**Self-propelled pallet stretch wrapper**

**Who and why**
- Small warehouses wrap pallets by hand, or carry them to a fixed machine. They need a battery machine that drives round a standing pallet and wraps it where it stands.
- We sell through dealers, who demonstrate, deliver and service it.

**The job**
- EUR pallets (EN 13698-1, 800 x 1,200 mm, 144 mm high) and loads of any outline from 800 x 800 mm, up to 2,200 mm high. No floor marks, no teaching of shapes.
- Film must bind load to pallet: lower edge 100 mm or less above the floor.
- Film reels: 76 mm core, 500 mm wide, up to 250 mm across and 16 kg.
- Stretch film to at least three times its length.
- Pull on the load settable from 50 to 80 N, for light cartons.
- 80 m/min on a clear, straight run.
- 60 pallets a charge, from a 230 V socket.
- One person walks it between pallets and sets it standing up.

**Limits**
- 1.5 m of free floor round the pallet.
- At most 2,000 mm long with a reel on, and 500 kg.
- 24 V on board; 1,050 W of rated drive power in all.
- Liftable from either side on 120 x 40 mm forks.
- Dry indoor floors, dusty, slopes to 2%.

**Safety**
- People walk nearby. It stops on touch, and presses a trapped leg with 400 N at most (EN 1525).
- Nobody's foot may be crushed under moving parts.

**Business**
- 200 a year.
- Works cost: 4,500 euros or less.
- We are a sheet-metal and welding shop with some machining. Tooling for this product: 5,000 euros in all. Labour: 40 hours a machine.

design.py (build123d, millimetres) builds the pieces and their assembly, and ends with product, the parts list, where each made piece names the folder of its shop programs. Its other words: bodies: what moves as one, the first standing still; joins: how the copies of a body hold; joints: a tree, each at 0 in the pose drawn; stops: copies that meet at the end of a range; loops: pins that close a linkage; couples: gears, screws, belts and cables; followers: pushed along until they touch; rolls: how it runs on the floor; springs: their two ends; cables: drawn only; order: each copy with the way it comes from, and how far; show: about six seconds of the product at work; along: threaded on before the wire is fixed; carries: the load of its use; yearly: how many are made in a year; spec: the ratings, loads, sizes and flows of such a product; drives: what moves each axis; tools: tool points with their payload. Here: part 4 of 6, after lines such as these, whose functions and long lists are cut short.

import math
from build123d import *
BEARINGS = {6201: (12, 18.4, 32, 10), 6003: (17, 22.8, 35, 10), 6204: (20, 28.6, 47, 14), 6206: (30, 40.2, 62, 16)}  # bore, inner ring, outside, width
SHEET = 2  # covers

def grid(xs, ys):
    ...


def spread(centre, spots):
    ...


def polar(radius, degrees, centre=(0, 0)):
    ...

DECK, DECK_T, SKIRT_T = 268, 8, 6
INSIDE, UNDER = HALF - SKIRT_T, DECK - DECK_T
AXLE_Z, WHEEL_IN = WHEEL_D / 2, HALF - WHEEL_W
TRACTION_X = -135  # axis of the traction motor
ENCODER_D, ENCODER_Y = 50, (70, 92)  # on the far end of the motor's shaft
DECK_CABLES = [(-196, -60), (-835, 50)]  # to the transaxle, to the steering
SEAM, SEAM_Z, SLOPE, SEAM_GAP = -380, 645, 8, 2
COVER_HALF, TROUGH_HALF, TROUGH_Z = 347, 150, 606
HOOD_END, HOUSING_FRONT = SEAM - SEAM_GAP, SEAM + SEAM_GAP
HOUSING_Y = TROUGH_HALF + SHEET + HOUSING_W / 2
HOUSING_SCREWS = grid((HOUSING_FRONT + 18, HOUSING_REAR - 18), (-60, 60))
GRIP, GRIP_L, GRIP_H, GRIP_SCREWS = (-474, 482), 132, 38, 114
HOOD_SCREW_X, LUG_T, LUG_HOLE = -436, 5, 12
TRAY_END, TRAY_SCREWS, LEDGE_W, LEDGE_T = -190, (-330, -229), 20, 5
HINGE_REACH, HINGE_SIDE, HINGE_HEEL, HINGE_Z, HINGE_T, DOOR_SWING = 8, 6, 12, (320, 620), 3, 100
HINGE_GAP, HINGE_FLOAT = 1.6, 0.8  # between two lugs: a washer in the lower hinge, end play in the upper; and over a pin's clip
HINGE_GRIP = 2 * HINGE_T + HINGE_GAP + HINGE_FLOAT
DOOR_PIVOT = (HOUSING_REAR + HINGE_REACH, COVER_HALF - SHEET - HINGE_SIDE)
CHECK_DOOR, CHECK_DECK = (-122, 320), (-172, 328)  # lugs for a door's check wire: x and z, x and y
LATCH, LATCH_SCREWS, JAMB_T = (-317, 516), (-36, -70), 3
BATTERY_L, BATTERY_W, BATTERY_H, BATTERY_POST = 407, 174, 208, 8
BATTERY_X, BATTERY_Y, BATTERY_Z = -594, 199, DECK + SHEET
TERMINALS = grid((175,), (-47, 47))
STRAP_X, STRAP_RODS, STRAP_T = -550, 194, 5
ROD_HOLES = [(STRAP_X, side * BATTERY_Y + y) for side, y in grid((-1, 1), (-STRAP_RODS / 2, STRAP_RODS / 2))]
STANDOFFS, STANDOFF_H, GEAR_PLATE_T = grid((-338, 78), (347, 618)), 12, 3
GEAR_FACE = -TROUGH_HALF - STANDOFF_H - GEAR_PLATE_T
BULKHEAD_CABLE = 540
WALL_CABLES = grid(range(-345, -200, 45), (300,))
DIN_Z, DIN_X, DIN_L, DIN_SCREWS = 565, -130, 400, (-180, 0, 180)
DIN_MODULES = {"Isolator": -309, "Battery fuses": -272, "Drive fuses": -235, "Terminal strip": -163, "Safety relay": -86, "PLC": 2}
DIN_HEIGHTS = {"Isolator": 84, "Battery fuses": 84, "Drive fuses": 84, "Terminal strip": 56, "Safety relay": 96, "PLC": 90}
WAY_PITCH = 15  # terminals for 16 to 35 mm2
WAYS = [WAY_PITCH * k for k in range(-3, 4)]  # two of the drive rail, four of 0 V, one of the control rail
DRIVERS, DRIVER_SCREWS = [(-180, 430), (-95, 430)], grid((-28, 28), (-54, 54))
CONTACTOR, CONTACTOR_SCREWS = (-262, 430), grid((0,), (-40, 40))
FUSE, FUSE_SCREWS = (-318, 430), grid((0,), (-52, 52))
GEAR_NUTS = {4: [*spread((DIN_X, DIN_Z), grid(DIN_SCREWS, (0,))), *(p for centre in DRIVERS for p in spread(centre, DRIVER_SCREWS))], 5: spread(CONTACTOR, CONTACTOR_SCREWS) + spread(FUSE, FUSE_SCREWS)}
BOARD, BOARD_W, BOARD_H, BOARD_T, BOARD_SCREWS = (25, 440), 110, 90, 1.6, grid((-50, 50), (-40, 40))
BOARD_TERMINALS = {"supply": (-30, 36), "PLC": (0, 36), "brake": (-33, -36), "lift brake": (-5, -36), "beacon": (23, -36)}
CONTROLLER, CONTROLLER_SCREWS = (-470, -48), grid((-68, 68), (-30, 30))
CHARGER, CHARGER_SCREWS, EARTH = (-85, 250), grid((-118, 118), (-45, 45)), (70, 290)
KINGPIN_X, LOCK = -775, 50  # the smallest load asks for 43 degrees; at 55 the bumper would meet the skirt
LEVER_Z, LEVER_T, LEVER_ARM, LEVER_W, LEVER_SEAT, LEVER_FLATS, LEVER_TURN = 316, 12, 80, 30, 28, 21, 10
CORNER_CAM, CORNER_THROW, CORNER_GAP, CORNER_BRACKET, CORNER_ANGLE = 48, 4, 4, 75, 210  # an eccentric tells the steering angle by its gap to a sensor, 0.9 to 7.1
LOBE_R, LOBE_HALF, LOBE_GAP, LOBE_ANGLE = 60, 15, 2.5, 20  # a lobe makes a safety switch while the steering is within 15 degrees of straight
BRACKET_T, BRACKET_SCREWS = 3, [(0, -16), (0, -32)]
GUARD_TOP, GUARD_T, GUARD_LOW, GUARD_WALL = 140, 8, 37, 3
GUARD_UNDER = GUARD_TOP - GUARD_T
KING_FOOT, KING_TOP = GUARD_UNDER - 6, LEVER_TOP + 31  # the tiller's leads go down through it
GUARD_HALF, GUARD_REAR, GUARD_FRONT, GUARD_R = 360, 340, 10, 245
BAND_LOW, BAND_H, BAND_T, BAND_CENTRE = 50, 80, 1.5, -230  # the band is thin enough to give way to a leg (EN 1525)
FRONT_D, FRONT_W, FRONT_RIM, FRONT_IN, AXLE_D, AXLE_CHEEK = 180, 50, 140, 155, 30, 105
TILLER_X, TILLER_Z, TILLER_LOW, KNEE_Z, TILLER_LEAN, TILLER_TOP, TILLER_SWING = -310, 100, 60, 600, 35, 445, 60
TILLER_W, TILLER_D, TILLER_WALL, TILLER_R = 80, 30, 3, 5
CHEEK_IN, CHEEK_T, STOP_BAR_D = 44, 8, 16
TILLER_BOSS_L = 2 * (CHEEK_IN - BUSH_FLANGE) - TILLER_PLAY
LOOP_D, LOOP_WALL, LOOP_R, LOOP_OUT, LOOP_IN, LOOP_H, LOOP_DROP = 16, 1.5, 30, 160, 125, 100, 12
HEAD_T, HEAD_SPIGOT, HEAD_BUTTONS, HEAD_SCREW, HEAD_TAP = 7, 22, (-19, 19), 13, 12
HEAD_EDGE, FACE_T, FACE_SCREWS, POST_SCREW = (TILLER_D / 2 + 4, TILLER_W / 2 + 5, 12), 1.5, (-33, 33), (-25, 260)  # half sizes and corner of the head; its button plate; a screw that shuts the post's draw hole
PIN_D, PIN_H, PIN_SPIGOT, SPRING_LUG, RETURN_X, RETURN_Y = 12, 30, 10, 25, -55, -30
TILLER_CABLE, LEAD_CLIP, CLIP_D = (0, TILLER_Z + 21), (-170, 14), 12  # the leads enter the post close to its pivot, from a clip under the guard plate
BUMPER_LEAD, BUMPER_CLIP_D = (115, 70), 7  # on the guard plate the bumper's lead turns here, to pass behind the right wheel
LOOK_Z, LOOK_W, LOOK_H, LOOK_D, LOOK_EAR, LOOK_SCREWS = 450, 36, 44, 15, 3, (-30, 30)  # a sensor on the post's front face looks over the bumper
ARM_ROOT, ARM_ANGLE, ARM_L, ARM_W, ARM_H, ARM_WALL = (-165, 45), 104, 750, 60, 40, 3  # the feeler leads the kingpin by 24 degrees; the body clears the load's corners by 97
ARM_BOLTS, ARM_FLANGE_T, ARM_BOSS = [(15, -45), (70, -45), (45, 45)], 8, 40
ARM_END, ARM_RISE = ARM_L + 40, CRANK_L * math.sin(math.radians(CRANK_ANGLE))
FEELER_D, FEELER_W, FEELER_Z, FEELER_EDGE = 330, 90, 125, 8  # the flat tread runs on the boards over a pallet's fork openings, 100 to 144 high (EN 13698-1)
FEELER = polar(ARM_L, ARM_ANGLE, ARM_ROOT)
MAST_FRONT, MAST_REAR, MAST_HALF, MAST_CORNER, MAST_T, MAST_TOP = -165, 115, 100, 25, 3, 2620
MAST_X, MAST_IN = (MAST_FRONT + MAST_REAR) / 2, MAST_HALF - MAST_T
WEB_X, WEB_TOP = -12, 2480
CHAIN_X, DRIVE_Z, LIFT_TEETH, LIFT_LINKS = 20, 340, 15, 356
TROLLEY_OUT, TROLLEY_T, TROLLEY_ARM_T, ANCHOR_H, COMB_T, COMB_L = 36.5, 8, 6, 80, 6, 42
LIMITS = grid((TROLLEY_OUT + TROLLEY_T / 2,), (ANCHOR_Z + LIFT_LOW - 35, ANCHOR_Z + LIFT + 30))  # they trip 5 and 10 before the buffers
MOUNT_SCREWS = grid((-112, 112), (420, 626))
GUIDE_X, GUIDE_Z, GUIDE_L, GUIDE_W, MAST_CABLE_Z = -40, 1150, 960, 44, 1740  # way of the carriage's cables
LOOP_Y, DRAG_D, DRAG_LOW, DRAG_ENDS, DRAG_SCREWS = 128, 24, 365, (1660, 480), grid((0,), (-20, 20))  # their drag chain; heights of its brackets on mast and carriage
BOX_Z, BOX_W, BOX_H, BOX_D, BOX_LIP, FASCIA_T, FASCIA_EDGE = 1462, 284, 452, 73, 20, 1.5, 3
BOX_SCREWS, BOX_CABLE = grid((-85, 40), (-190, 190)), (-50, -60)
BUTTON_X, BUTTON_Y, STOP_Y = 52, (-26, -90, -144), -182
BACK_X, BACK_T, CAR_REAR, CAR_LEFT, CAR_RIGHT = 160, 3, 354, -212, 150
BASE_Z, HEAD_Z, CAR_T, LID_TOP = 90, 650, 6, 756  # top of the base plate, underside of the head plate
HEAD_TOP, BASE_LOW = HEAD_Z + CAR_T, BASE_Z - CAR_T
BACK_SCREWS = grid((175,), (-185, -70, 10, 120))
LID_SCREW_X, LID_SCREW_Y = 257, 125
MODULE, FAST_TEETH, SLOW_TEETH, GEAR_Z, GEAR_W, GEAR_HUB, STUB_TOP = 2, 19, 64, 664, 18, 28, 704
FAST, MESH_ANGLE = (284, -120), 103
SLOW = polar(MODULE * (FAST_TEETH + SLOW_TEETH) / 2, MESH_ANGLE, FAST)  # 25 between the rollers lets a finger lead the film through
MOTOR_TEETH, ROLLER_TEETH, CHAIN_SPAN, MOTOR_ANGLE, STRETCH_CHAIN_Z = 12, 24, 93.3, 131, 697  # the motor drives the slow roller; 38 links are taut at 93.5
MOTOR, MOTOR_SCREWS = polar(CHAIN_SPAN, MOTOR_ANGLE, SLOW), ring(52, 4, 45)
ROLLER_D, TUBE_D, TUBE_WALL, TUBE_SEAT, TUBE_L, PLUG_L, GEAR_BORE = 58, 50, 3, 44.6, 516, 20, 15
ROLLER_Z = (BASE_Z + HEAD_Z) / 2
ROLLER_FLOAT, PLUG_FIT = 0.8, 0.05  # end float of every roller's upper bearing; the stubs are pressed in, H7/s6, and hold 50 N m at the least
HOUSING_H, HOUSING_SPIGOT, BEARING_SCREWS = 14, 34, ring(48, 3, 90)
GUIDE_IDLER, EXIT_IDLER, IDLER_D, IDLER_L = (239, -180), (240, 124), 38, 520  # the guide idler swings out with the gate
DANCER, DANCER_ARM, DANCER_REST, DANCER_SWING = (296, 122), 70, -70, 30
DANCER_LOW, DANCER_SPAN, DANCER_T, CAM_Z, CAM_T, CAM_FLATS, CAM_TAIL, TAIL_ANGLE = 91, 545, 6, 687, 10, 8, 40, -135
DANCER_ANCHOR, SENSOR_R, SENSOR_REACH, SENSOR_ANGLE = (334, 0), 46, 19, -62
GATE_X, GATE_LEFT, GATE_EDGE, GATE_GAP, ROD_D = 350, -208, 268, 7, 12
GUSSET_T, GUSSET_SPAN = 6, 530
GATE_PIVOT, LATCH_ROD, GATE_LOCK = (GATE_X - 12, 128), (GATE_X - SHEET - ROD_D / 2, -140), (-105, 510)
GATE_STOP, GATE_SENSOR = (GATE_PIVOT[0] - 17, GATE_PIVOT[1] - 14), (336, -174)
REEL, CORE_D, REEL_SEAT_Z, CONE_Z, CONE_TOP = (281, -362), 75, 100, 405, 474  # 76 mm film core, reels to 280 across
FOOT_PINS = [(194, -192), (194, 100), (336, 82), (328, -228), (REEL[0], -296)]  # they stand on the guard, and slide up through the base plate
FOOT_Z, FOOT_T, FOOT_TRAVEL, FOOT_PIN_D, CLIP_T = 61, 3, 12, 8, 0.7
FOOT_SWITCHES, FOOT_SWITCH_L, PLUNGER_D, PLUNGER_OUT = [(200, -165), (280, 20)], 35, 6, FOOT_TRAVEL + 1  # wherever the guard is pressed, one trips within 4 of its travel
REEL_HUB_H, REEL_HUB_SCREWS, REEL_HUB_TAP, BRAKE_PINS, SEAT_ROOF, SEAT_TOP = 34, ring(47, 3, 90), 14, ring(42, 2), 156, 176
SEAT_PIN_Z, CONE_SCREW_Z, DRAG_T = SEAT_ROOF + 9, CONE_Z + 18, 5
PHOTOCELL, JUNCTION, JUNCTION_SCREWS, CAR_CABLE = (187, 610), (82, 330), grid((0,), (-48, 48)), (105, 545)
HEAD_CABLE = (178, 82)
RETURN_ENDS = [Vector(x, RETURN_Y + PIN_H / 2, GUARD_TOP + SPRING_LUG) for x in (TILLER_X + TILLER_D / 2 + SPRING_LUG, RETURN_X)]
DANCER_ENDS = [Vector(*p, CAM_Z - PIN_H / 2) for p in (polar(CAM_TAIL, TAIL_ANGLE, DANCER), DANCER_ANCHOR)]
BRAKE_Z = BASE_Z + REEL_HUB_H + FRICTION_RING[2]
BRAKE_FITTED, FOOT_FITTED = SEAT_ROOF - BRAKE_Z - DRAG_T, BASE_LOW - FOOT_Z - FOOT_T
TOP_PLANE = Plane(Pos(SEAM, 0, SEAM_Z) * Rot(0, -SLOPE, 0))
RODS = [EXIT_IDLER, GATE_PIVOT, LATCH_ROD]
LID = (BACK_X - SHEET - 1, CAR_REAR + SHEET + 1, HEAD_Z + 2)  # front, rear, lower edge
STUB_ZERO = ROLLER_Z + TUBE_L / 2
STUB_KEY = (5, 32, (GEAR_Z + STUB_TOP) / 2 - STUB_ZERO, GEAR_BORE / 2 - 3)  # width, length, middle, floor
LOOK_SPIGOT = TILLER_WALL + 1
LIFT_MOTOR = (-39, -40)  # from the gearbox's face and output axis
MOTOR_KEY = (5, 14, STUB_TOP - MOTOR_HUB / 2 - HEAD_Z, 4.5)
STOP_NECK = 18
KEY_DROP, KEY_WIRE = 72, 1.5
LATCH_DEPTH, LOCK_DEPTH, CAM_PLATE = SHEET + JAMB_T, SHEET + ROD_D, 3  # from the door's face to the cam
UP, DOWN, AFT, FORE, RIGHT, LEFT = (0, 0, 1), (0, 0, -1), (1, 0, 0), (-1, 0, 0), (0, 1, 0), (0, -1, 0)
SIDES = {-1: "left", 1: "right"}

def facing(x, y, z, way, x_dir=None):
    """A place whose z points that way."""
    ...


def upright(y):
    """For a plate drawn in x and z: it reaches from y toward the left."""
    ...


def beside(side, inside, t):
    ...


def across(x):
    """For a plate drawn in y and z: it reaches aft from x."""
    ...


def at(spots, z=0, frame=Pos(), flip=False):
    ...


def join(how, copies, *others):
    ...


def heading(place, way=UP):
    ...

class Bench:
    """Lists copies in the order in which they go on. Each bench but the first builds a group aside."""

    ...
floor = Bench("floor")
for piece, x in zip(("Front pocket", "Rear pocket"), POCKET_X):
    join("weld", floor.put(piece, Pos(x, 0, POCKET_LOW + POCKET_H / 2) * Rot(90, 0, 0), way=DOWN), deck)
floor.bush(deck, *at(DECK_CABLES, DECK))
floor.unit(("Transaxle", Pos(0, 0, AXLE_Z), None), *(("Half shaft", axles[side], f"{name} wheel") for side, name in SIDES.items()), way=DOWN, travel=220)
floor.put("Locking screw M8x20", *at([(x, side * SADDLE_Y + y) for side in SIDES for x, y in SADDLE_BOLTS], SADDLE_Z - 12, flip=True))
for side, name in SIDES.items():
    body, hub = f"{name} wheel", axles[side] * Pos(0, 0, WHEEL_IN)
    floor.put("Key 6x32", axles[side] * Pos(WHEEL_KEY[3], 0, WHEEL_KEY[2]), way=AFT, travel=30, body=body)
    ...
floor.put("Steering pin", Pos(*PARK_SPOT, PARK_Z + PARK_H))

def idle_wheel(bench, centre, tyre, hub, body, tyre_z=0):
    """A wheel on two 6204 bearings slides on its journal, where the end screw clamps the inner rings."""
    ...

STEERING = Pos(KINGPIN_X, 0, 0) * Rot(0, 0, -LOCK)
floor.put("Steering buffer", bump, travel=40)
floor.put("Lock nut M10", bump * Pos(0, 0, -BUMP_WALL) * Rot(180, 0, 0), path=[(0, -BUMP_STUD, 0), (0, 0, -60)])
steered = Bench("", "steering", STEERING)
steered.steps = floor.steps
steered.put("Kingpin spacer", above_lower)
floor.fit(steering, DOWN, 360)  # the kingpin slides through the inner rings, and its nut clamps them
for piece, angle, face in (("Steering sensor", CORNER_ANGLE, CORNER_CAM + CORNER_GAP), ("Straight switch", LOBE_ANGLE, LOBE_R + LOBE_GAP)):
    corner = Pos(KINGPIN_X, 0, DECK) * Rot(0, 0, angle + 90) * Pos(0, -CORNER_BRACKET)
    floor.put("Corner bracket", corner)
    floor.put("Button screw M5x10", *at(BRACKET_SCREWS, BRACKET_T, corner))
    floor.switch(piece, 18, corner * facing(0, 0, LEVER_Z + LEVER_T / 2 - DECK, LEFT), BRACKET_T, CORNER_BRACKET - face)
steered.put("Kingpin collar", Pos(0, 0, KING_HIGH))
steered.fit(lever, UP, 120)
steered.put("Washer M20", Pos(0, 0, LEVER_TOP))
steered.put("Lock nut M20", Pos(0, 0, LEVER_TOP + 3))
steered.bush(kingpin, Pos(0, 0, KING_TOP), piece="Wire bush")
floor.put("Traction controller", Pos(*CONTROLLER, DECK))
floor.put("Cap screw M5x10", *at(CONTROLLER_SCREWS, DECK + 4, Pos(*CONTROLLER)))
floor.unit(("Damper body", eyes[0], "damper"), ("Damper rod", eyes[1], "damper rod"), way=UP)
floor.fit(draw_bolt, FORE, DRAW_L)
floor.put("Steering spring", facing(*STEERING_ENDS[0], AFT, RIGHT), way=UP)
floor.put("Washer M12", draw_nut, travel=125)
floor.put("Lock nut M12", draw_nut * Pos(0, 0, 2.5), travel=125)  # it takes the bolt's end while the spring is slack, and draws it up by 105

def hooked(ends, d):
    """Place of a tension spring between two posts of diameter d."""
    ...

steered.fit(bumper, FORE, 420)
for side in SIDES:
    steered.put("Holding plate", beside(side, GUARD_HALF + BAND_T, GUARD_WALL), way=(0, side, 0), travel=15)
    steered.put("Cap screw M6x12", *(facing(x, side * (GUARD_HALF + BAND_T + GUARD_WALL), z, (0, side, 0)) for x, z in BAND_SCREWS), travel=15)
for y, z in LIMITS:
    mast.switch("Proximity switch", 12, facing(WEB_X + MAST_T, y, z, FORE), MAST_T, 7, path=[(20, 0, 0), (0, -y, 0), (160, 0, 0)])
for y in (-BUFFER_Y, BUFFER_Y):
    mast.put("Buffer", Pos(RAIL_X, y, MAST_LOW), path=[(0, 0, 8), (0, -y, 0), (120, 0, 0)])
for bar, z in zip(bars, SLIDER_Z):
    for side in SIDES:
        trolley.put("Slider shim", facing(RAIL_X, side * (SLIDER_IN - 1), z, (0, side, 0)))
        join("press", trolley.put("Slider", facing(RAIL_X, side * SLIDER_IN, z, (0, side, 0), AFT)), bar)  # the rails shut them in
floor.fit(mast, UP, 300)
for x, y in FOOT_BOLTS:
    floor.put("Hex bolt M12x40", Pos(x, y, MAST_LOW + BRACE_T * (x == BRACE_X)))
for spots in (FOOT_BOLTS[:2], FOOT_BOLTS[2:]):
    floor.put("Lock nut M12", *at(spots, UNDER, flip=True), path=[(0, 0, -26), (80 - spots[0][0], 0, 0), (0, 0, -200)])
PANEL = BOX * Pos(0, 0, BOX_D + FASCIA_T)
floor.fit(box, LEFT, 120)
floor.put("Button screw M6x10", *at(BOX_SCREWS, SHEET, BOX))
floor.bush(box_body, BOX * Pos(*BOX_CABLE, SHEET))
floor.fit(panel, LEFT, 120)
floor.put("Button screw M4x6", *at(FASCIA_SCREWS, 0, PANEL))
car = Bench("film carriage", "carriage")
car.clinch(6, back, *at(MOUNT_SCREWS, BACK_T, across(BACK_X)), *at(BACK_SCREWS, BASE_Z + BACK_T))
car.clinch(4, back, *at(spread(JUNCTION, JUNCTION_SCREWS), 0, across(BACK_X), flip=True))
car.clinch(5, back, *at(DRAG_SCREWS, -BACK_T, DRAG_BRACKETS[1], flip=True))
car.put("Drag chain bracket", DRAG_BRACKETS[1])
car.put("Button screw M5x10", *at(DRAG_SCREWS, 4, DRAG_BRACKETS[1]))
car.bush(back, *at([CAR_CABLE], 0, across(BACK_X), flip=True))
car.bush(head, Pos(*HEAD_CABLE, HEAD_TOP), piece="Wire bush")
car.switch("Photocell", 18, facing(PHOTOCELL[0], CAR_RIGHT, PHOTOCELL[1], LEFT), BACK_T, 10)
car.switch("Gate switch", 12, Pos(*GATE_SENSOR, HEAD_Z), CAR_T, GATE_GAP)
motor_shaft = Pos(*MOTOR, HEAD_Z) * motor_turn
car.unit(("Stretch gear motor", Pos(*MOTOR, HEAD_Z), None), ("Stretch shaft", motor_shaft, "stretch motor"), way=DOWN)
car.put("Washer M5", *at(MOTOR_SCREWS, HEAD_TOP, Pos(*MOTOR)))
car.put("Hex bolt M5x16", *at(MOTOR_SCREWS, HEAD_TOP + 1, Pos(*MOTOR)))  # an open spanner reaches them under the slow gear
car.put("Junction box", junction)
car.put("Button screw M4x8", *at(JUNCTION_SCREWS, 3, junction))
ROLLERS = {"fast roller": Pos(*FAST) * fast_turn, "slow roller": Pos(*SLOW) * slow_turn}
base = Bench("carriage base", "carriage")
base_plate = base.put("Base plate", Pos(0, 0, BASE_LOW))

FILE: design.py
for body, axis in ROLLERS.items():
    centre, roller = Pos(axis.position), Bench(body, body)
    tube = roller.put("Roller tube", axis * Pos(0, 0, ROLLER_Z))
    stubs = [roller.put("Upper stub", axis * Pos(0, 0, STUB_ZERO)), roller.put("Lower stub", axis * Pos(0, 0, ROLLER_Z - TUBE_L / 2) * Rot(180, 0, 0))]
    join("press", stubs, tube)
    join("glue", roller.put("Roller sleeve", axis * Pos(0, 0, ROLLER_Z), travel=600), tube)
    for bench, seat, stub, end_float in zip((car, base), (centre * Pos(0, 0, HEAD_Z) * Rot(0, 180, 0), centre * Pos(0, 0, BASE_Z)), stubs, (ROLLER_FLOAT, 0)):
        bench.put("Bearing housing", seat)
        bench.put("Cap screw M5x16", *at(BEARING_SCREWS, -CAR_T, seat, flip=True))
        join("press", roller.bearing(6003, seat * Pos(0, 0, HOUSING_H + end_float) * Rot(180, 0, 0), body, "carriage")[0], stub)
    car.fit(roller, DOWN, 640)


def idler_roller(body, carrier, centre, axle, spacer):
    """An idler on two 6201 bearings, built on its axle. The lower one locates it; the upper one floats as the aluminium tube grows."""
    bench, reach = Bench(body, body), IDLER_L / 2 - BEARINGS[6201][3]
    tube = bench.put("Idler tube", centre * Pos(0, 0, -ROLLER_FLOAT / 2))
    shaft = bench.put(axle, centre, body=carrier, travel=560)
    for end in (centre * Pos(0, 0, -ROLLER_FLOAT), centre * Rot(180, 0, 0)):
        inner, outer = bench.bearing(6201, end * Pos(0, 0, reach), carrier, body)
        join("press", outer, tube)
        bench.put(spacer, end * Pos(0, 0, IDLER_L / 2), body=carrier)
    join("press", inner, shaft)  # the lower ring alone
    return bench


DANCER_ROLLER = polar(DANCER_ARM, DANCER_REST, DANCER)
dancer = Bench("dancer", "dancer")
dancer_shaft = dancer.put("Dancer shaft", Pos(*DANCER, BASE_LOW) * Rot(0, 0, TAIL_ANGLE))
dancer_ends = [Pos(*DANCER, DANCER_LOW + DANCER_T + DANCER_SPAN / 2) * Rot(0, 0, DANCER_REST) * Rot(flip, 0, 0) * Pos(0, 0, DANCER_SPAN / 2) for flip in (0, 180)]
join("weld", dancer.put("Dancer arm", *dancer_ends), dancer_shaft)  # on the faces that look at each other
dancer.fit(idler_roller("dancer roller", "dancer", Pos(*DANCER_ROLLER, DANCER_LOW + DANCER_T + DANCER_SPAN / 2), "Dancer axle", "Dancer spacer"), LEFT, 80)
dancer.put("Sunk screw M6x16", *(end * Pos(DANCER_ARM, 0, DANCER_T) for end in dancer_ends))
car.fit(dancer, DOWN, 640)
car.fit(idler_roller("exit idler", "carriage", Pos(*EXIT_IDLER, ROLLER_Z), "Idler axle", "Idler spacer"), DOWN, 600)
gate = Bench("gate", "gate")
gate_sheet = gate.put("Gate", Pos())
gate_levels = (BASE_Z + GATE_GAP, HEAD_Z - GATE_GAP - HINGE_T)
join("weld", gate.put("Gate lug", *(Pos(*GATE_PIVOT, z) for z in gate_levels), way=FORE), gate_sheet)
join("weld", gate.put("Gate gusset", Pos(0, 0, ROLLER_Z - GUSSET_SPAN / 2 - GUSSET_T), Pos(0, 0, ROLLER_Z + GUSSET_SPAN / 2), way=RIGHT, travel=60), gate_sheet)
guide_idler = Pos(*GUIDE_IDLER, ROLLER_Z)
gate.fit(idler_roller("guide idler", "gate", guide_idler, "Guide axle", "Guide spacer"), FORE, 80)
gate.put("Button screw M6x16", *(guide_idler * Rot(flip, 0, 0) * Pos(0, 0, GUSSET_SPAN / 2 + GUSSET_T) for flip in (0, 180)))
lock = facing(GATE_X, *GATE_LOCK, AFT, RIGHT)
gate.unit(("Lock barrel", lock, None), ("Lock knob", lock, "gate lock"))
gate.put("Panel nut", lock * Pos(0, 0, -SHEET) * Rot(180, 0, 0))
gate.put("Latch cam", lock * Pos(0, 0, -LOCK_DEPTH), way=FORE, body="gate lock")
gate.put("Button screw M5x8", lock * Pos(0, 0, -LOCK_DEPTH - CAM_PLATE) * Rot(180, 0, 0), body="gate lock")
gate.put("Tie rod", Pos(*GATE_PIVOT, ROLLER_Z), body="carriage", travel=600)
gate.put("Gate spacer", Pos(*GATE_PIVOT, HEAD_Z - GATE_GAP + 0.2), Pos(*GATE_PIVOT, BASE_Z + GATE_GAP - 0.2) * Rot(180, 0, 0), body="carriage")
car.fit(gate, DOWN, 600)
car.put("Tie rod", Pos(*LATCH_ROD, ROLLER_Z), way=DOWN, travel=600)
car.put("Cap screw M6x16", *at(RODS, HEAD_TOP))
join("press", base.put("Plain bush", Pos(*DANCER, BASE_Z)), base_plate)
join("press", base.put("Dowel 8x16", Pos(*GATE_STOP, BASE_LOW)), base_plate)
for k, wall in enumerate(at(FOOT_SWITCHES, BASE_LOW), 1):
    face = wall * Pos(0, 0, PLUNGER_OUT - FOOT_FITTED)
    base.unit(("Foot switch", face, None), ("Foot plunger", face, f"foot plunger {k}"), travel=40)
    base.switch_nuts(12, wall, CAR_T, FOOT_FITTED)
car.fit(base, DOWN, 80)
car.put("Cap screw M6x16", *at(RODS + BACK_SCREWS, BASE_LOW, flip=True))

# Gears, chain and dancer cam on the head plate
for (body, axis), gear in zip(ROLLERS.items(), ("Fast gear", "Slow gear")):
    car.put("Key 5x32", axis * Pos(STUB_KEY[3], 0, STUB_ZERO + STUB_KEY[2]), body=body, path=[heading(axis, (6, 0, 0)), (0, 0, 60)])
    car.put(gear, axis * Pos(0, 0, GEAR_Z), body=body)
car.put("Roller sprocket", ROLLERS["slow roller"] * Pos(0, 0, STRETCH_CHAIN_Z), body="slow roller")
car.put("Key 5x14", motor_shaft * Pos(MOTOR_KEY[3], 0, MOTOR_KEY[2]), body="stretch motor", path=[heading(motor_shaft, (6, 0, 0)), (0, 0, 60)])
car.put("Motor sprocket", motor_shaft * Pos(0, 0, STRETCH_CHAIN_Z - HEAD_Z), body="stretch motor")
for body, spot in (("fast roller", FAST), ("slow roller", SLOW), ("stretch motor", MOTOR)):
    car.shaft_end(6, Pos(*spot, STUB_TOP), body)
car.put("Stretch chain", Pos(*MOTOR, STRETCH_CHAIN_Z) * Rot(0, 0, MOTOR_ANGLE - 180), in_place="wound")
sensor = Pos(*polar(SENSOR_R, SENSOR_ANGLE, DANCER), HEAD_TOP) * Rot(0, 0, SENSOR_ANGLE + 90)
car.put("Dancer bracket", sensor)
car.put("Button screw M5x8", *at(BRACKET_SCREWS, BRACKET_T, sensor))
car.switch("Dancer sensor", 18, sensor * facing(0, 0, CAM_Z + CAM_T / 2 - HEAD_TOP, LEFT), BRACKET_T, SENSOR_REACH)
car.put("Dancer spring", hooked(DANCER_ENDS, PIN_D), way=UP)
cam = Pos(*DANCER, CAM_Z) * Rot(0, 0, TAIL_ANGLE)
cam_set = Bench("dancer cam", "dancer")
join("weld", cam_set.put("Dancer cam", cam), cam_set.put("Dancer pin", cam * Pos(CAM_TAIL, 0, 0) * Rot(180, 0, 0)))
car.fit(cam_set, UP, 80)
car.put("Set screw M5x16", cam * facing(0, -CAM_FLATS / 2 - 16, CAM_T / 2, LEFT), body="dancer", travel=22)
lid = Bench("carriage cover", "carriage")
lid_sheet = lid.put("Carriage cover", Pos())
for y, way in ((CAR_LEFT - 1, LEFT), (CAR_RIGHT + 1 + SHEET, RIGHT)):
    join("weld", lid.put("Cover end", upright(y), way=way), lid_sheet)
car.fit(lid, UP, 130)
car.put("Button screw M5x8", *(facing(LID_SCREW_X, y, HEAD_TOP + LUG_HOLE, way) for y, way in ((CAR_LEFT - 1 - SHEET, LEFT), (CAR_RIGHT + 1 + SHEET, RIGHT))))

car.put("Button screw M5x8", facing(LID[0], LID_SCREW_Y, HEAD_TOP + LUG_HOLE, FORE))

# Reel spindle, with a sprung drag disc inside its seat
reel = Pos(*REEL)
hub = Bench("reel hub", "carriage")
reel_hub = hub.put("Reel hub", reel * Pos(0, 0, BASE_Z))
reel_rings = [hub.bearing(6003, reel * Pos(0, 0, BASE_Z + BEARINGS[6003][3]) * Rot(180, 0, 0), "reel", "carriage")]
hub.put("Reel spacer", reel * Pos(0, 0, BASE_Z + BEARINGS[6003][3]), body="reel")
reel_rings.append(hub.bearing(6003, reel * Pos(0, 0, BASE_Z + REEL_HUB_H - BEARINGS[6003][3]), "reel", "carriage"))
join("glue", hub.put("Friction ring", reel * Pos(0, 0, BASE_Z + REEL_HUB_H)), reel_hub)
car.fit(hub, UP, 80)
car.put("Cap screw M5x14", *at(REEL_HUB_SCREWS, BASE_LOW, reel, flip=True))
spindle = car.put("Reel spindle", reel, body="reel")
join("press", [outer for _, outer in reel_rings], reel_hub)
car.shaft_end(6, reel * Pos(0, 0, BASE_Z) * Rot(180, 0, 0), "reel")
car.put("Drag disc", reel * Pos(0, 0, BRAKE_Z), body="reel", travel=400)
car.put("Drag spring", reel * Pos(0, 0, BRAKE_Z + DRAG_T), body="reel", travel=400)
seat = Bench("reel seat", "reel")
reel_seat = seat.put("Reel seat", reel)
join("press", seat.put("Grooved pin", *at(BRAKE_PINS, BRAKE_Z + 1, reel), way=DOWN), reel_seat)
car.fit(seat, UP, 420)
join("press", car.put("Dowel 6x60", reel * facing(0, 30, SEAT_PIN_Z, LEFT), body="reel"), spindle)  # it carries the reel
car.put("Reel cone", reel, body="reel")
car.put("Set screw M6x25", reel * facing(0, 35, CONE_SCREW_Z, RIGHT), body="reel", travel=40)

# Foot guard
foot = Bench("foot guard", "foot guard")
foot_guard = foot.put("Foot guard", Pos(0, 0, FOOT_Z))
guard_pins = foot.put("Guard pin", *at(FOOT_PINS, FOOT_Z))
join("weld", guard_pins, foot_guard)
foot.put("Guard spring", *at(FOOT_PINS, FOOT_Z + FOOT_T))
car.fit(foot, DOWN, 60)
for pin, spot in zip(guard_pins, FOOT_PINS):
    join("snap", car.put("Clip 6", Pos(*spot, BASE_Z) * Rot(0, 0, 180), way=AFT, travel=15, body="foot guard"), pin)
floor.fit(car, AFT, 300)
floor.put("Cap screw M6x16", *at(MOUNT_SCREWS, 0, across(BACK_X - TROLLEY_T), flip=True), body="carriage", travel=25)

# Charger and batteries
floor.put("Charger", Pos(*CHARGER, DECK))
floor.put("Cap screw M5x10", *at(CHARGER_SCREWS, DECK + 4, Pos(*CHARGER)))
floor.put("Earth lug", Pos(*EARTH, DECK) * Rot(0, 0, -90))  # on a spot that is masked from the coat
floor.put("Button screw M5x8", Pos(*EARTH, DECK + 1))
POSTS = {}  # the four terminals, from left to right: +24 V, the two ends of the link, 0 V
for side in SIDES:
    battery, strap_z = Pos(BATTERY_X, side * BATTERY_Y, BATTERY_Z), BATTERY_Z + BATTERY_H
    rods = [(x, y) for x, y in ROD_HOLES if y * side > 0]
    floor.put("Battery", battery, travel=260)
    floor.put("Battery rod", *at(rods, UNDER + 235), travel=260)
    floor.put("Battery strap", Pos(STRAP_X, side * BATTERY_Y, strap_z))
    floor.put("Lock nut M8", *at(rods, strap_z + STRAP_T))
    for x, y in TERMINALS:
        outer = y * side > 0
        POSTS[side, outer] = battery * Pos(x, y, BATTERY_H + BATTERY_POST) * Rot(0, 0, 180 if outer else -90 * side)
        floor.put("Cable lug", POSTS[side, outer])
        floor.put("Hex bolt M8x12", POSTS[side, outer] * Pos(0, 0, 2))

# Control gear on its plate
GEAR = upright(GEAR_FACE)
gear = Bench("control gear", frame=GEAR)
gear_plate = gear.put("Gear plate", Pos(0, 0, -GEAR_PLATE_T))
join("press", gear.put("Standoff M3", *at(BOARD_SCREWS, -GEAR_PLATE_T, Pos(*BOARD)), way=DOWN), gear_plate)
for d, spots in GEAR_NUTS.items():
    gear.clinch(d, gear_plate, *at(spots, -GEAR_PLATE_T, flip=True))
gear.put("Relay board", Pos(*BOARD, STANDOFF_H - GEAR_PLATE_T))
gear.put("Cap screw M3x6", *at(BOARD_SCREWS, STANDOFF_H - GEAR_PLATE_T + BOARD_T, Pos(*BOARD)))
din_rail = gear.put("DIN rail", Pos(DIN_X, DIN_Z))
gear.put("Button screw M4x6", *at(grid(DIN_SCREWS, (0,)), 1, Pos(DIN_X, DIN_Z)))
for piece, x in DIN_MODULES.items():
    join("snap", gear.put(piece, Pos(x, DIN_Z)), din_rail)
for centre in DRIVERS:
    gear.put("Motor driver", Pos(*centre) * Rot(0, 0, 90))
    gear.put("Button screw M4x10", *at(DRIVER_SCREWS, 4, Pos(*centre)))
gear.put("Contactor", Pos(*CONTACTOR))
gear.put("Main fuse", Pos(*FUSE))
gear.put("Button screw M5x10", *at(GEAR_NUTS[5], 4))

# Side housings and their doors
for side, name in SIDES.items():
    housing, out = Bench(f"{name} housing"), (0, side, 0)
    inner_wall = housing.put("Inner wall", beside(side, TROUGH_HALF, SHEET))
    shell = housing.put("Housing shell", Pos(0, side * HOUSING_Y), way=out, travel=220)
    bulkhead = housing.put("Bulkhead", Pos(0, side * HOUSING_Y), way=out, travel=220)
    join("weld", [shell, bulkhead, housing.put("Ledge", Pos(0, side * (TROUGH_HALF - LEDGE_W / 2), TROUGH_Z - SHEET - LEDGE_T), way=(0, -side, 0))], inner_wall)
    join("weld", [shell, housing.put("Jamb", Pos(HOUSING_FRONT + SHEET, 0, DECK + 7) * beside(side, COVER_HALF - SHEET - JAMB_T, JAMB_T), way=out)], bulkhead)
    pivots = [Pos(DOOR_PIVOT[0], side * DOOR_PIVOT[1], z) for z in HINGE_Z]
    lug = Pos() if side > 0 else Pos(0, 0, HINGE_T) * Rot(180, 0, 0)
    join("weld", housing.put("Hinge lug", *(pivot * lug for pivot in pivots), way=AFT), shell)
    housing.bush(inner_wall, *(facing(x, side * TROUGH_HALF, z, (0, -side, 0)) for x, z in WALL_CABLES))
    housing.bush(bulkhead, facing(HOUSING_FRONT, side * HOUSING_Y, BULKHEAD_CABLE, FORE))
    if side < 0:
        join("press", housing.put("Standoff M6", *at(STANDOFFS, 0, upright(-TROUGH_HALF)), way=RIGHT), inner_wall)
        housing.fit(gear, LEFT, 220)
        housing.put("Button screw M6x10", *at(STANDOFFS, 0, GEAR), travel=220)
    door = Bench(f"{name} door", f"{name} door")
    leaf = door.put("Side door", beside(side, COVER_HALF - SHEET, SHEET))
    join("weld", door.put("Door rib", *(facing(-130, side * (COVER_HALF - SHEET), z, (0, -side, 0), AFT) for z in (365, 590))), leaf)  # spot welded
    join("weld", door.put("Cover lug", facing(CHECK_DOOR[0], side * (COVER_HALF - SHEET), CHECK_DOOR[1], AFT, (0, 0, side)), way=(0, -side, 0)), leaf)
    lifts = (HINGE_T + HINGE_GAP, -HINGE_T - HINGE_GAP)  # the door stands on a washer on the lower lug
    join("weld", door.put("Door lug", *(pivot * Pos(0, 0, z) * lug for pivot, z in zip(pivots, lifts)), way=(0, -side, 0)), leaf)
    latch = facing(LATCH[0], side * COVER_HALF, LATCH[1], out, (-side, 0, 0))
    door.unit(("Latch body", latch, None), ("Latch lock", latch, None), ("Latch handle", latch, f"{name} latch"))
    door.put("Button screw M4x8", *at(grid((0,), LATCH_SCREWS), -SHEET, latch, flip=True))
    housing.put("Hinge washer", pivots[0] * Pos(0, 0, HINGE_T), travel=30)
    housing.fit(door, out, 80)
    for pivot, z in zip(pivots, lifts):
        pin = pivot * Pos(0, 0, HINGE_T + max(z, 0))
        body = door.body if z > 0 else None  # a pin goes with the lug that its head lies on
        hinge_pin = housing.put("Hinge pin", pin, body=body)
        join("snap", housing.put("Clip 5", pin * Pos(0, 0, -HINGE_GRIP - 0.72) * Rot(0, 0, 180), body=body, way=AFT), hinge_pin)
    cam_place = latch * Pos(0, 0, -LATCH_DEPTH) * Rot(0, 0, 90 + 90 * side)
    way_in = [(0, -side * 30, 0), (60, 0, 0), (0, 0, -300)]
    housing.put("Latch cam", cam_place, body=f"{name} latch", path=way_in)
    housing.put("Button screw M5x8", cam_place * Pos(0, 0, -CAM_PLATE) * Rot(180, 0, 0), body=f"{name} latch", path=way_in)
    floor.fit(housing, UP, 480)
    floor.put("Button screw M6x8", *at(HOUSING_SCREWS, DECK + SHEET, Pos(0, side * HOUSING_Y)), travel=20)
floor.put("Centre tray", Pos(0, 0, TROUGH_Z))
floor.put("Button screw M5x8", *at(grid(TRAY_SCREWS, (LEDGE_W / 2 - TROUGH_HALF, TROUGH_HALF - LEDGE_W / 2)), TROUGH_Z))

# Hood: welded and dressed; it lifts off by its two grips
hood = Bench("hood")
hood_wall = hood.put("Hood wall", Pos())
hood_top = hood.put("Hood top", Location(TOP_PLANE.offset(-SHEET)))
trough_cheeks = hood.put("Trough cheek", *(beside(side, TROUGH_HALF, SHEET) for side in SIDES), way=UP)
join("weld", hood_top, hood_wall, *trough_cheeks)
join("weld", hood.put("Trough floor", Pos(0, 0, TROUGH_Z - SHEET)), *trough_cheeks)
for side in SIDES:
    grip, grip_screws = facing(GRIP[0], side * COVER_HALF, GRIP[1], (0, side, 0), AFT), grid((-GRIP_SCREWS / 2, GRIP_SCREWS / 2), (0,))
    hood.put("Hood grip", grip)
    hood.put("Button screw M4x8", *at(grip_screws, 1.5, grip))
    hood.put("Nut M4", *at(grip_screws, -SHEET, grip, flip=True))
floor.fit(hood, UP, 420)
floor.put("Button screw M5x8", *(facing(HOOD_SCREW_X, side * COVER_HALF, DECK + LUG_HOLE, (0, side, 0)) for side in SIDES))

# Tiller
tiller = Bench("tiller", "tiller", STEERING)
NECK = Pos(TILLER_X, 0, KNEE_Z) * Rot(0, TILLER_LEAN, 0)
HEAD = NECK * Pos(0, 0, TILLER_TOP)
post = tiller.put("Tiller post", Pos(TILLER_X, 0, 0))
neck = tiller.put("Tiller neck", NECK)
boss = tiller.put("Tiller boss", facing(TILLER_X, -TILLER_BOSS_L / 2, TILLER_Z, RIGHT))
tiller_lug = tiller.put("Spring lug", facing(TILLER_X + TILLER_D / 2, RETURN_Y, GUARD_TOP + SPRING_LUG, LEFT, DOWN), way=AFT)
join("weld", [neck, boss, tiller_lug], post)
join("weld", tiller.put("Spring pin", facing(RETURN_ENDS[0].X, RETURN_Y, RETURN_ENDS[0].Z, RIGHT)), tiller_lug)
for side in SIDES:
    join("weld", tiller.put("Tiller loop", HEAD * facing(0, side * TILLER_W / 2, -LOOP_DROP, (side, 0, 0), (0, side, 0)), way=(0, side, 0)), neck)
for side in SIDES:
    join("press", tiller.put("Plain bush", facing(TILLER_X, side * TILLER_BOSS_L / 2, TILLER_Z, (0, side, 0))), boss)
tiller.bush(post, facing(TILLER_X + TILLER_D / 2, *TILLER_CABLE, AFT), piece="Wire bush")
look = facing(TILLER_X - TILLER_D / 2, 0, LOOK_Z, FORE, RIGHT)
tiller.put("Look-ahead sensor", look)
tiller.put("Button screw M4x8", *at(grid((0,), LOOK_SCREWS), LOOK_EAR, look))
tiller.put("Tiller head", HEAD)
tiller.put("Button screw M4x10", HEAD * facing(TILLER_D / 2, 0, -HEAD_SCREW, AFT))
tiller.put("Button screw M4x6", facing(TILLER_X + TILLER_D / 2, *POST_SCREW, AFT), travel=20)
tiller.put("Button plate", HEAD * Pos(0, 0, HEAD_T))
tiller.put("Button screw M4x8", *at(grid((0,), FACE_SCREWS), HEAD_T + FACE_T, HEAD))
tiller.put("Tiller button", *at(grid((0,), HEAD_BUTTONS), HEAD_T + FACE_T, HEAD))
steered.fit(tiller, UP, 0, path=[(-4, 0, 0), (0, 0, 140)])
steered.put("Tiller pin", facing(TILLER_X, -CHEEK_IN - CHEEK_T, TILLER_Z, LEFT), travel=130)
steered.put("Lock nut M10", facing(TILLER_X, CHEEK_IN + CHEEK_T, TILLER_Z, RIGHT), travel=40)
steered.put("Return spring", hooked(RETURN_ENDS, PIN_D), way=RIGHT, travel=32)

# Feeler
feeler = Bench("feeler", "steering", STEERING)
ARM = Pos(*ARM_ROOT, GUARD_TOP) * Rot(0, 0, ARM_ANGLE)
arm_root = ARM * Pos(0, 0, ARM_FLANGE_T + ARM_H / 2)
arm_low = GUARD_TOP + ARM_FLANGE_T + ARM_RISE  # over the wheel
flange = feeler.put("Feeler flange", ARM)
arm = feeler.put("Feeler arm", arm_root * Rot(90, 0, 0), way=UP)
join("weld", [flange, feeler.put("Feeler boss", Pos(*FEELER, arm_low - 3))], arm)
join("press", feeler.put("Tube plug", arm_root * facing(0, 0, 0, FORE, RIGHT), arm_root * facing(ARM_END, 0, ARM_RISE, AFT, RIGHT)), arm)
stem = Bench("feeler spindle", "steering", STEERING)
stem.put("Feeler spindle", Pos(*FEELER, FEELER_Z + FRONT_W / 2))
stem.put("Nut M20", Pos(*FEELER, arm_low - 3) * Rot(180, 0, 0), way=UP)
feeler.fit(stem, DOWN, 120)
feeler.put("Nut M20", Pos(*FEELER, arm_low + ARM_H + 3))  # the two nuts set the wheel's height
idle_wheel(feeler, "Feeler centre", "Feeler tyre", Pos(*FEELER, FEELER_Z + FRONT_W / 2) * Rot(180, 0, 0), "feeler wheel", (FRONT_W - FEELER_W) / 2)
steered.fit(feeler, heading(ARM, AFT), 300)
steered.put("Locking screw M8x16", *at(ARM_BOLTS, -GUARD_T, ARM, flip=True))

# The remote control's fob hangs on the stop button
fob = floor.put("Key fob", PANEL * Pos(0, STOP_Y - KEY_DROP - (STOP_NECK + KEY_WIRE) / 2, 15))
join("linked", floor.put("Key ring", PANEL * Pos(0, STOP_Y, 15), in_place="opened"), fob, "Stop mushroom-1")


def steers(x, y, z):
    """A point of the steering frame, as drawn."""
    return (STEERING * Pos(x, y, z)).position


# ---------------------------------------------------------------- cables
def cable(d, *way, finish="black rubber"):
    """Runs from point to point, round corners of 3.2 diameters or of a point's fourth number. A body's name stands before the points that it carries."""
    body, bodies, spots, radii = "frame", [], [], []
    for item in way:
        if isinstance(item, str):
            body = item
        else:
            x, y, z, *radius = item
            bodies.append(body)
            spots.append(steers(x, y, z) if body in ("steering", "tiller") else Vector(x, y, z))
            radii += radius or [3.2 * d]
    legs = [(b - a).normalized() for a, b in zip(spots, spots[1:])]
    through = [[bodies[0], spots[0], legs[0]]]
    for body, spot, radius, before, after in zip(bodies[1:], spots[1:], radii[1:], legs, legs[1:]):
        reach = max(radius * math.tan(math.radians(before.get_angle(after)) / 2), 1)
        through += [[body, spot - before * reach, before], [body, spot + after * reach, after]]
    return {"d": d, "finish": finish, "through": through + [[bodies[-1], spots[-1], legs[-1]]]}


RED = "red rubber"
LUG = {key: (place * Pos(32, 0, 5.5)).position for key, place in POSTS.items()}
BACK_ROW, MIDDLE_ROW, FRONT_ROW, UNDER_DIN, OVER_DIN = GEAR_FACE - 16, GEAR_FACE - 32, GEAR_FACE - 50, DIN_Z - 55, DIN_Z + 70
RISER, CASE_LOW, CASE_TOP = MAST_FRONT + 20, DRIVERS[0][1] - 46, DRIVERS[0][1] + 46
CONTROLLER_END, CONTROLLER_Z = CONTROLLER[0] + 60, DECK + 24
JUNCTION_X, JUNCTION_LOW, JUNCTION_TOP, UNDER_LID = BACK_X + 18, JUNCTION[1] - 40, JUNCTION[1] + 40, LID_TOP - 24


def din(piece, x, edge, y=BACK_ROW):
    """A terminal on a module's lower (-1) or upper (1) edge, and the corner beyond it."""
    x += DIN_MODULES[piece]
    return (x, y, DIN_Z + edge * DIN_HEIGHTS[piece] / 2), (x, y, OVER_DIN if edge > 0 else UNDER_DIN)


def strip_out(way, lane):
    terminal, corner = din("Terminal strip", WAYS[way], -1)
    return terminal, corner, (corner[0], lane, corner[2])


def under(start, end, level=UNDER_DIN - 13):
    """Down from a terminal, across, and up or down to another."""
    return start, (*start[:2], level), (*end[:2], level), end


def board_out(name, lane=FRONT_ROW):
    x, z = (a + b for a, b in zip(BOARD, BOARD_TERMINALS[name]))
    return (x, GEAR_FACE + GEAR_PLATE_T - STANDOFF_H - BOARD_T, z), (x, lane, z)


def plc_in(x):
    return [din("PLC", x, -1, FRONT_ROW)[0]]


def safety_in(x, lane):
    return [din("Safety relay", x, -1, lane)[0]]


def to_bay(start, bush, dx, dz, y):
    """Down to the deck, along it to a bush in the inner wall, and on to y in the centre bay."""
    (x0, lane, _), (x, z) = start[-1], WALL_CABLES[bush]
    return [*start, (x0, lane, z + dz), (x + dx, lane, z + dz), (x + dx, y, z + dz)]


def up_mast(start, bush, dx, dz, y, top, x=RISER):
    way = to_bay(start, bush, dx, dz, y)
    return [*way, (x, y, way[-1][2]), (x, y, top)]


def to_nose(start, dx, dz, y, x):
    way = to_bay(start, 1, dx, dz, -20)
    return [*way, (SEAM - 10, y, way[-1][2]), (x, y, way[-1][2])]


def to_sensor(start, dx, dz, y, x, angle, face):
    """Along the bay, and into the tail of a sensor that faces the steering lever."""
    return [*to_nose(start, dx, dz, y, x), *((*polar(face + r, angle, (KINGPIN_X, 0)), LEVER_Z + LEVER_T / 2) for r in (80, 44))]


def to_tiller(start, off):
    """Down the kingpin's axis, so that steering only twists it; then from the clip in a bow 65 longer than the straight way, of which the tiller's swing takes 26."""
    way, over, clip_x, clip_z, bow = to_nose(start, off, -8, 66 + off, KINGPIN_X - 118), KING_TOP + 70, LEAD_CLIP[0], GUARD_UNDER - CLIP_D / 2, TILLER_Z - 26
    run_on = ((0, KING_FOOT - 15), (-60, KING_FOOT - 15), (clip_x + 50, clip_z), (clip_x - 22, clip_z), (clip_x - 32, bow), (clip_x - 70, bow), (clip_x - 80, TILLER_CABLE[1]))
    return [*way, (*way[-1][:2], over), steers(0, off, over), "steering", *((x, off, z) for x, z in run_on), "tiller", (TILLER_X, off, TILLER_CABLE[1])]


def in_head(x, y, depth):
    """Under a tiller button."""
    return tuple((HEAD * Pos(x, y, HEAD_T + FACE_T - depth)).position)


def to_charger(start, dx, dz, y):
    way = to_bay(start, 0, dx, dz, CHARGER[1] + y)
    return [*way, (CHARGER[0] - 110, *way[-1][1:])]


def to_transaxle(start, dx, dz, through, y, d):
    """Through the deck, and down on to a round case of diameter d on the motor's axis."""
    x0, y0 = spread(DECK_CABLES[0], [through])[0]
    way = to_bay(start, 1, dx, dz, y0)
    return [*way, (x0, *way[-1][1:]), (x0, y0, UNDER - 20), (TRACTION_X, y, UNDER - 20), (TRACTION_X, y, AXLE_Z + 5 + d / 2)]


def to_lift_motor(start, bush, dx, dz, off, z, d):
    x, y = WEB_X + LIFT_MOTOR[0], LIFT_MOTOR[1]
    return [*up_mast(start, bush, dx, dz, y + off, DRIVE_Z + z), (x - d / 2 - 20, y, DRIVE_Z + z), (x - d / 2, y, DRIVE_Z + z)]


def drag_loop(off=0, side=0):
    """From the bracket on the mast down the guide, and back up to the bracket on the carriage."""
    x0, x1, y, low, r = GUIDE_X + off, BACK_X + MAST_HALF - LOOP_Y - off, LOOP_Y + side, DRAG_LOW + off, 3.2 * DRAG_D - off
    return [(x0, y, DRAG_ENDS[0] - 8), (x0, y, DRAG_ENDS[0] - 80), "carriage", (x0, y, low, r), (x1, y, low, r), (x1, y, DRAG_ENDS[1] - 8)]


def to_carriage(start, bush, dx, dz, y, off, side):
    """Up the mast, out through the drag chain, and into the junction box."""
    loop, z, (bush_y, bush_z) = drag_loop(off, side), MAST_CABLE_Z + side, CAR_CABLE
    (x0, y0, _), (x1, *_), end_y, end_z = loop[0], loop[-1], bush_y + side, bush_z - off
    return [*up_mast(start, bush, dx, dz, y, z - 200, RISER + 15), (x0, 45, z - 100), (x0, 45, z), (x0, y0, z), *loop, (x1, y0, DRAG_ENDS[1] + 16),
            (x1, end_y, end_z), (JUNCTION_X + 18 - off, end_y, end_z), (JUNCTION_X + 3 - off, end_y - 6, JUNCTION_TOP)]


def to_box(start, bush, dx, dz, y, off):
    x, z = MAST_X + BOX_CABLE[0], BOX_Z + BOX_CABLE[1] + off
    return [*up_mast(start, bush, dx, dz, y, z - 160), (x, -50, z - 70), (x, -50, z), (x, -MAST_HALF - 19, z)]


def behind(spot, depth):
    return tuple((PANEL * Pos(*spot, -depth)).position)


def from_head(*way, dy):
    x, y = HEAD_CABLE[0], HEAD_CABLE[1] + dy
    return ["carriage", *way, (x, y, UNDER_LID), (x, y, JUNCTION_TOP)]


CLIPPED_Z = GUARD_TOP + BUMPER_CLIP_D / 2  # the bumper's lead in its clips
CHECK_LOOP = 48  # a shut door lays its wire aft as far as this
FOOT_LEAD = FOOT_Z + FOOT_T + PLUNGER_OUT + FOOT_SWITCH_L - 5  # the foot switches' leads leave sideways, under the film
STUDS = [(CONTACTOR[0], GEAR_FACE - 70, CONTACTOR[1] + z) for z in (20, -20)]
CABLES = [
    # Power, 16 mm2
    cable(8, LUG[-1, False], LUG[1, False]),
    cable(8, LUG[-1, True], LUG[-1, True] + (-30, 0, 0), (LUG[-1, True].X - 30, -HOUSING_Y, BULKHEAD_CABLE + 4), (FUSE[0] - 26, -HOUSING_Y, BULKHEAD_CABLE + 4), (FUSE[0] - 26, -HOUSING_Y, FUSE[1] - 80),
          (FUSE[0], BACK_ROW, FUSE[1] - 80), (FUSE[0], BACK_ROW, FUSE[1] - 44), finish=RED),
    cable(8, (FUSE[0], BACK_ROW, FUSE[1] + 44), din("Isolator", -9, -1)[0], finish=RED),
    cable(8, (FUSE[0] + 9, BACK_ROW, FUSE[1] + 44), din("Battery fuses", -9, -1)[0], finish=RED),
    cable(8, *din("Isolator", -9, 1), (FUSE[0], -265, OVER_DIN), (*STUDS[0][:2], UNDER_DIN + 30), STUDS[0], finish=RED),
    cable(8, STUDS[1], (*STUDS[1][:2], CASE_LOW - 5), (STUDS[1][0] + 14, -300, CASE_LOW - 5), *strip_out(0, -300)[::-1], finish=RED),
    cable(8, *din("Terminal strip", WAYS[1], 1), *din("Drive fuses", -10, 1)[::-1], finish=RED),
    cable(8, *to_bay(strip_out(1, -250), 0, -5, -5, CONTROLLER[1] - 28), (CONTROLLER_END, CONTROLLER[1] - 28, CONTROLLER_Z + 3), finish=RED),
    cable(8, *to_bay(strip_out(2, -260), 0, 5, -5, CONTROLLER[1] - 14), (CONTROLLER_END, CONTROLLER[1] - 14, CONTROLLER_Z + 3)),
    cable(8, *(way := to_bay(strip_out(3, -270), 0, -5, 5, 20)), (*way[-1][:2], LUG[1, True].Z), (LUG[1, True].X - 35, 90, LUG[1, True].Z), LUG[1, True] + (-35, 0, 0), LUG[1, True]),
    # Charger: plus, minus and its mains-on contact
    cable(4, *to_charger([*(way := din("Battery fuses", 0, 1)), (way[-1][0], -288, OVER_DIN)], 2.5, 3, 8), finish=RED),
    cable(4, *to_charger(strip_out(4, -280), 7, 2.5, -8)),
    cable(4, *to_charger(safety_in(12, -237), 5, 7, 0)),
    # Drivers, motors and brakes
    cable(4, *under(din("Drive fuses", -9, -1)[0], (DRIVERS[0][0] - 20, BACK_ROW, CASE_TOP)), finish=RED),
    cable(4, *under(din("Drive fuses", 9, -1, BACK_ROW + 8)[0], (DRIVERS[1][0] - 15, BACK_ROW + 8, CASE_TOP)), finish=RED),
    cable(4, terminal := din("Terminal strip", WAYS[3] - WAY_PITCH / 2, -1, MIDDLE_ROW)[0], (*terminal[:2], CASE_TOP)),
    cable(4, din("Terminal strip", WAYS[5], -1)[0], (DRIVERS[1][0] - 28, BACK_ROW, CASE_TOP)),
    *(cable(7, (CONTROLLER_END, CONTROLLER[1] + 20 + off, CONTROLLER_Z), (SEAM + 10, CONTROLLER[1] + 20 + off, CONTROLLER_Z), (DECK_CABLES[0][0] + off, DECK_CABLES[0][1] - 4, CONTROLLER_Z + 25 + off),
            (DECK_CABLES[0][0] + off, DECK_CABLES[0][1] - 4, UNDER - 36), (TRACTION_X + 2 * off, -100 + off, UNDER - 36), (TRACTION_X + 2 * off, -100 + off, AXLE_Z + 66), finish=finish) for off, finish in ((-4, RED), (4, "black rubber"))),
    cable(4, *to_transaxle(board_out("brake", -222), 8, 3, (-3, 6), -212, 86)),
    cable(4, *to_transaxle(safety_in(6, -222), -4, 6, (3, 6), -234, 86)),
    cable(4, *to_transaxle(safety_in(-18, -228), -7.5, -5.5, (8.5, 3.5), sum(ENCODER_Y) / 2, ENCODER_D)),
    cable(7, *to_lift_motor([(DRIVERS[0][0], BACK_ROW - 12, CASE_LOW)], 2, -4.5, -4.5, 0, 160, 76)),
    cable(4, *to_lift_motor(board_out("lift brake", -240), 3, -6.5, -7, -7, 230, 72)),
    cable(4, *to_lift_motor(plc_in(10), 3, 6.5, -7, 7, 265, 50)),
    cable(7, *to_carriage([(DRIVERS[1][0], BACK_ROW - 12, CASE_LOW)], 2, 4.5, -4.5, 0, -4, -2)),
    cable(7, "carriage", (JUNCTION_X - 4, JUNCTION[0] - 10, JUNCTION_TOP), (JUNCTION_X - 4, JUNCTION[0] - 10, HEAD_Z - 230), (*MOTOR, HEAD_Z - 230), (*MOTOR, HEAD_Z - 188)),
    # Control wiring on the gear plate
    cable(3, *under(din("Battery fuses", 9, -1, MIDDLE_ROW)[0], din("Isolator", 9, -1, MIDDLE_ROW)[0]), finish=RED),

    cable(3, *din("Isolator", 9, 1, MIDDLE_ROW), *din("Terminal strip", WAYS[6], 1, MIDDLE_ROW)[::-1], finish=RED),
    cable(4, *din("Terminal strip", WAYS[6], 1), *din("Safety relay", 15, 1)[::-1]),
    cable(4, *din("Terminal strip", WAYS[6], 1, BACK_ROW + 6), *din("PLC", -55, 1, BACK_ROW + 6)[::-1]),
    cable(4, *din("Safety relay", 5, 1, FRONT_ROW), *din("PLC", -50, 1, FRONT_ROW)[::-1]),
    cable(5, terminal := safety_in(-18, FRONT_ROW)[0], (*terminal[:2], CONTACTOR[1]), (CONTACTOR[0] + 25, FRONT_ROW, CONTACTOR[1])),
    cable(4, terminal := safety_in(18, -228)[0], (*terminal[:2], BOARD[1] + BOARD_TERMINALS["supply"][1]), *board_out("supply", -228)[::-1]),
    cable(4, terminal := safety_in(0, BACK_ROW)[0], (*terminal[:2], CASE_TOP)),
    cable(4, *under(safety_in(-12, BACK_ROW - 8)[0], (DRIVERS[0][0] + 28, BACK_ROW - 8, CASE_TOP))),
    cable(5, *plc_in(BOARD[0] - DIN_MODULES["PLC"]), *board_out("PLC")[::-1]),
    cable(4, *under(din("PLC", -45, -1)[0], (DRIVERS[1][0] + 24, BACK_ROW, CASE_TOP))),
    cable(4, *under(din("PLC", -45, -1, MIDDLE_ROW)[0], (DRIVERS[0][0] + 22, MIDDLE_ROW, CASE_TOP))),
    cable(5, *(way := to_bay(plc_in(-58), 1, 3, 8, CONTROLLER[1] + 2)), (SEAM + 20, *way[-1][1:]), (CONTROLLER_END + 20, CONTROLLER[1] + 2, CONTROLLER_Z), (CONTROLLER_END, CONTROLLER[1] + 2, CONTROLLER_Z)),
    # Nose
    cable(4, *to_sensor(plc_in(-52), -8, 0, 76, KINGPIN_X - 135, CORNER_ANGLE, CORNER_CAM + CORNER_GAP)),
    cable(4, *to_sensor(safety_in(-12, -222), 7.5, -4, 42, KINGPIN_X + 200, LOBE_ANGLE, LOBE_R + LOBE_GAP)),
    cable(4, *to_tiller(plc_in(-44), -2.2), (TILLER_X, HEAD_BUTTONS[0], KNEE_Z), in_head(-2.2, HEAD_BUTTONS[0], 22)),
    cable(4, "tiller", *(in_head(2.2, y, depth) for y, depths in zip(HEAD_BUTTONS, ((22, 60), (60, 22))) for depth in depths)),
    cable(4, *to_tiller(safety_in(0, -222), 2.2), (TILLER_X + 4, 0, LOOK_Z), (TILLER_X - TILLER_D / 2 + LOOK_SPIGOT, 0, LOOK_Z)),
    cable(4, *to_nose(safety_in(-6, -228), 0, 0, *DECK_CABLES[1][::-1]), (*DECK_CABLES[1], UNDER - 30), "steering",  # with a slack turn under the deck
          (-50, BUMPER_LEAD[1], CLIPPED_Z, 20), (*BUMPER_LEAD, CLIPPED_Z), (BUMPER_LEAD[0], 275, CLIPPED_Z), (-10, GUARD_HALF + 4, GUARD_TOP + 8), (-10, GUARD_HALF + 4, BAND_LOW + BAND_H - 3)),
    # Mast
    *(cable(4, *up_mast(plc_in(x), 3, dx, 6, y + dx, z), (WEB_X - 70, y, z), (WEB_X + MAST_T - 43, y, z)) for x, dx, (y, z) in zip((-28, -22), (-4, 4), LIMITS)),
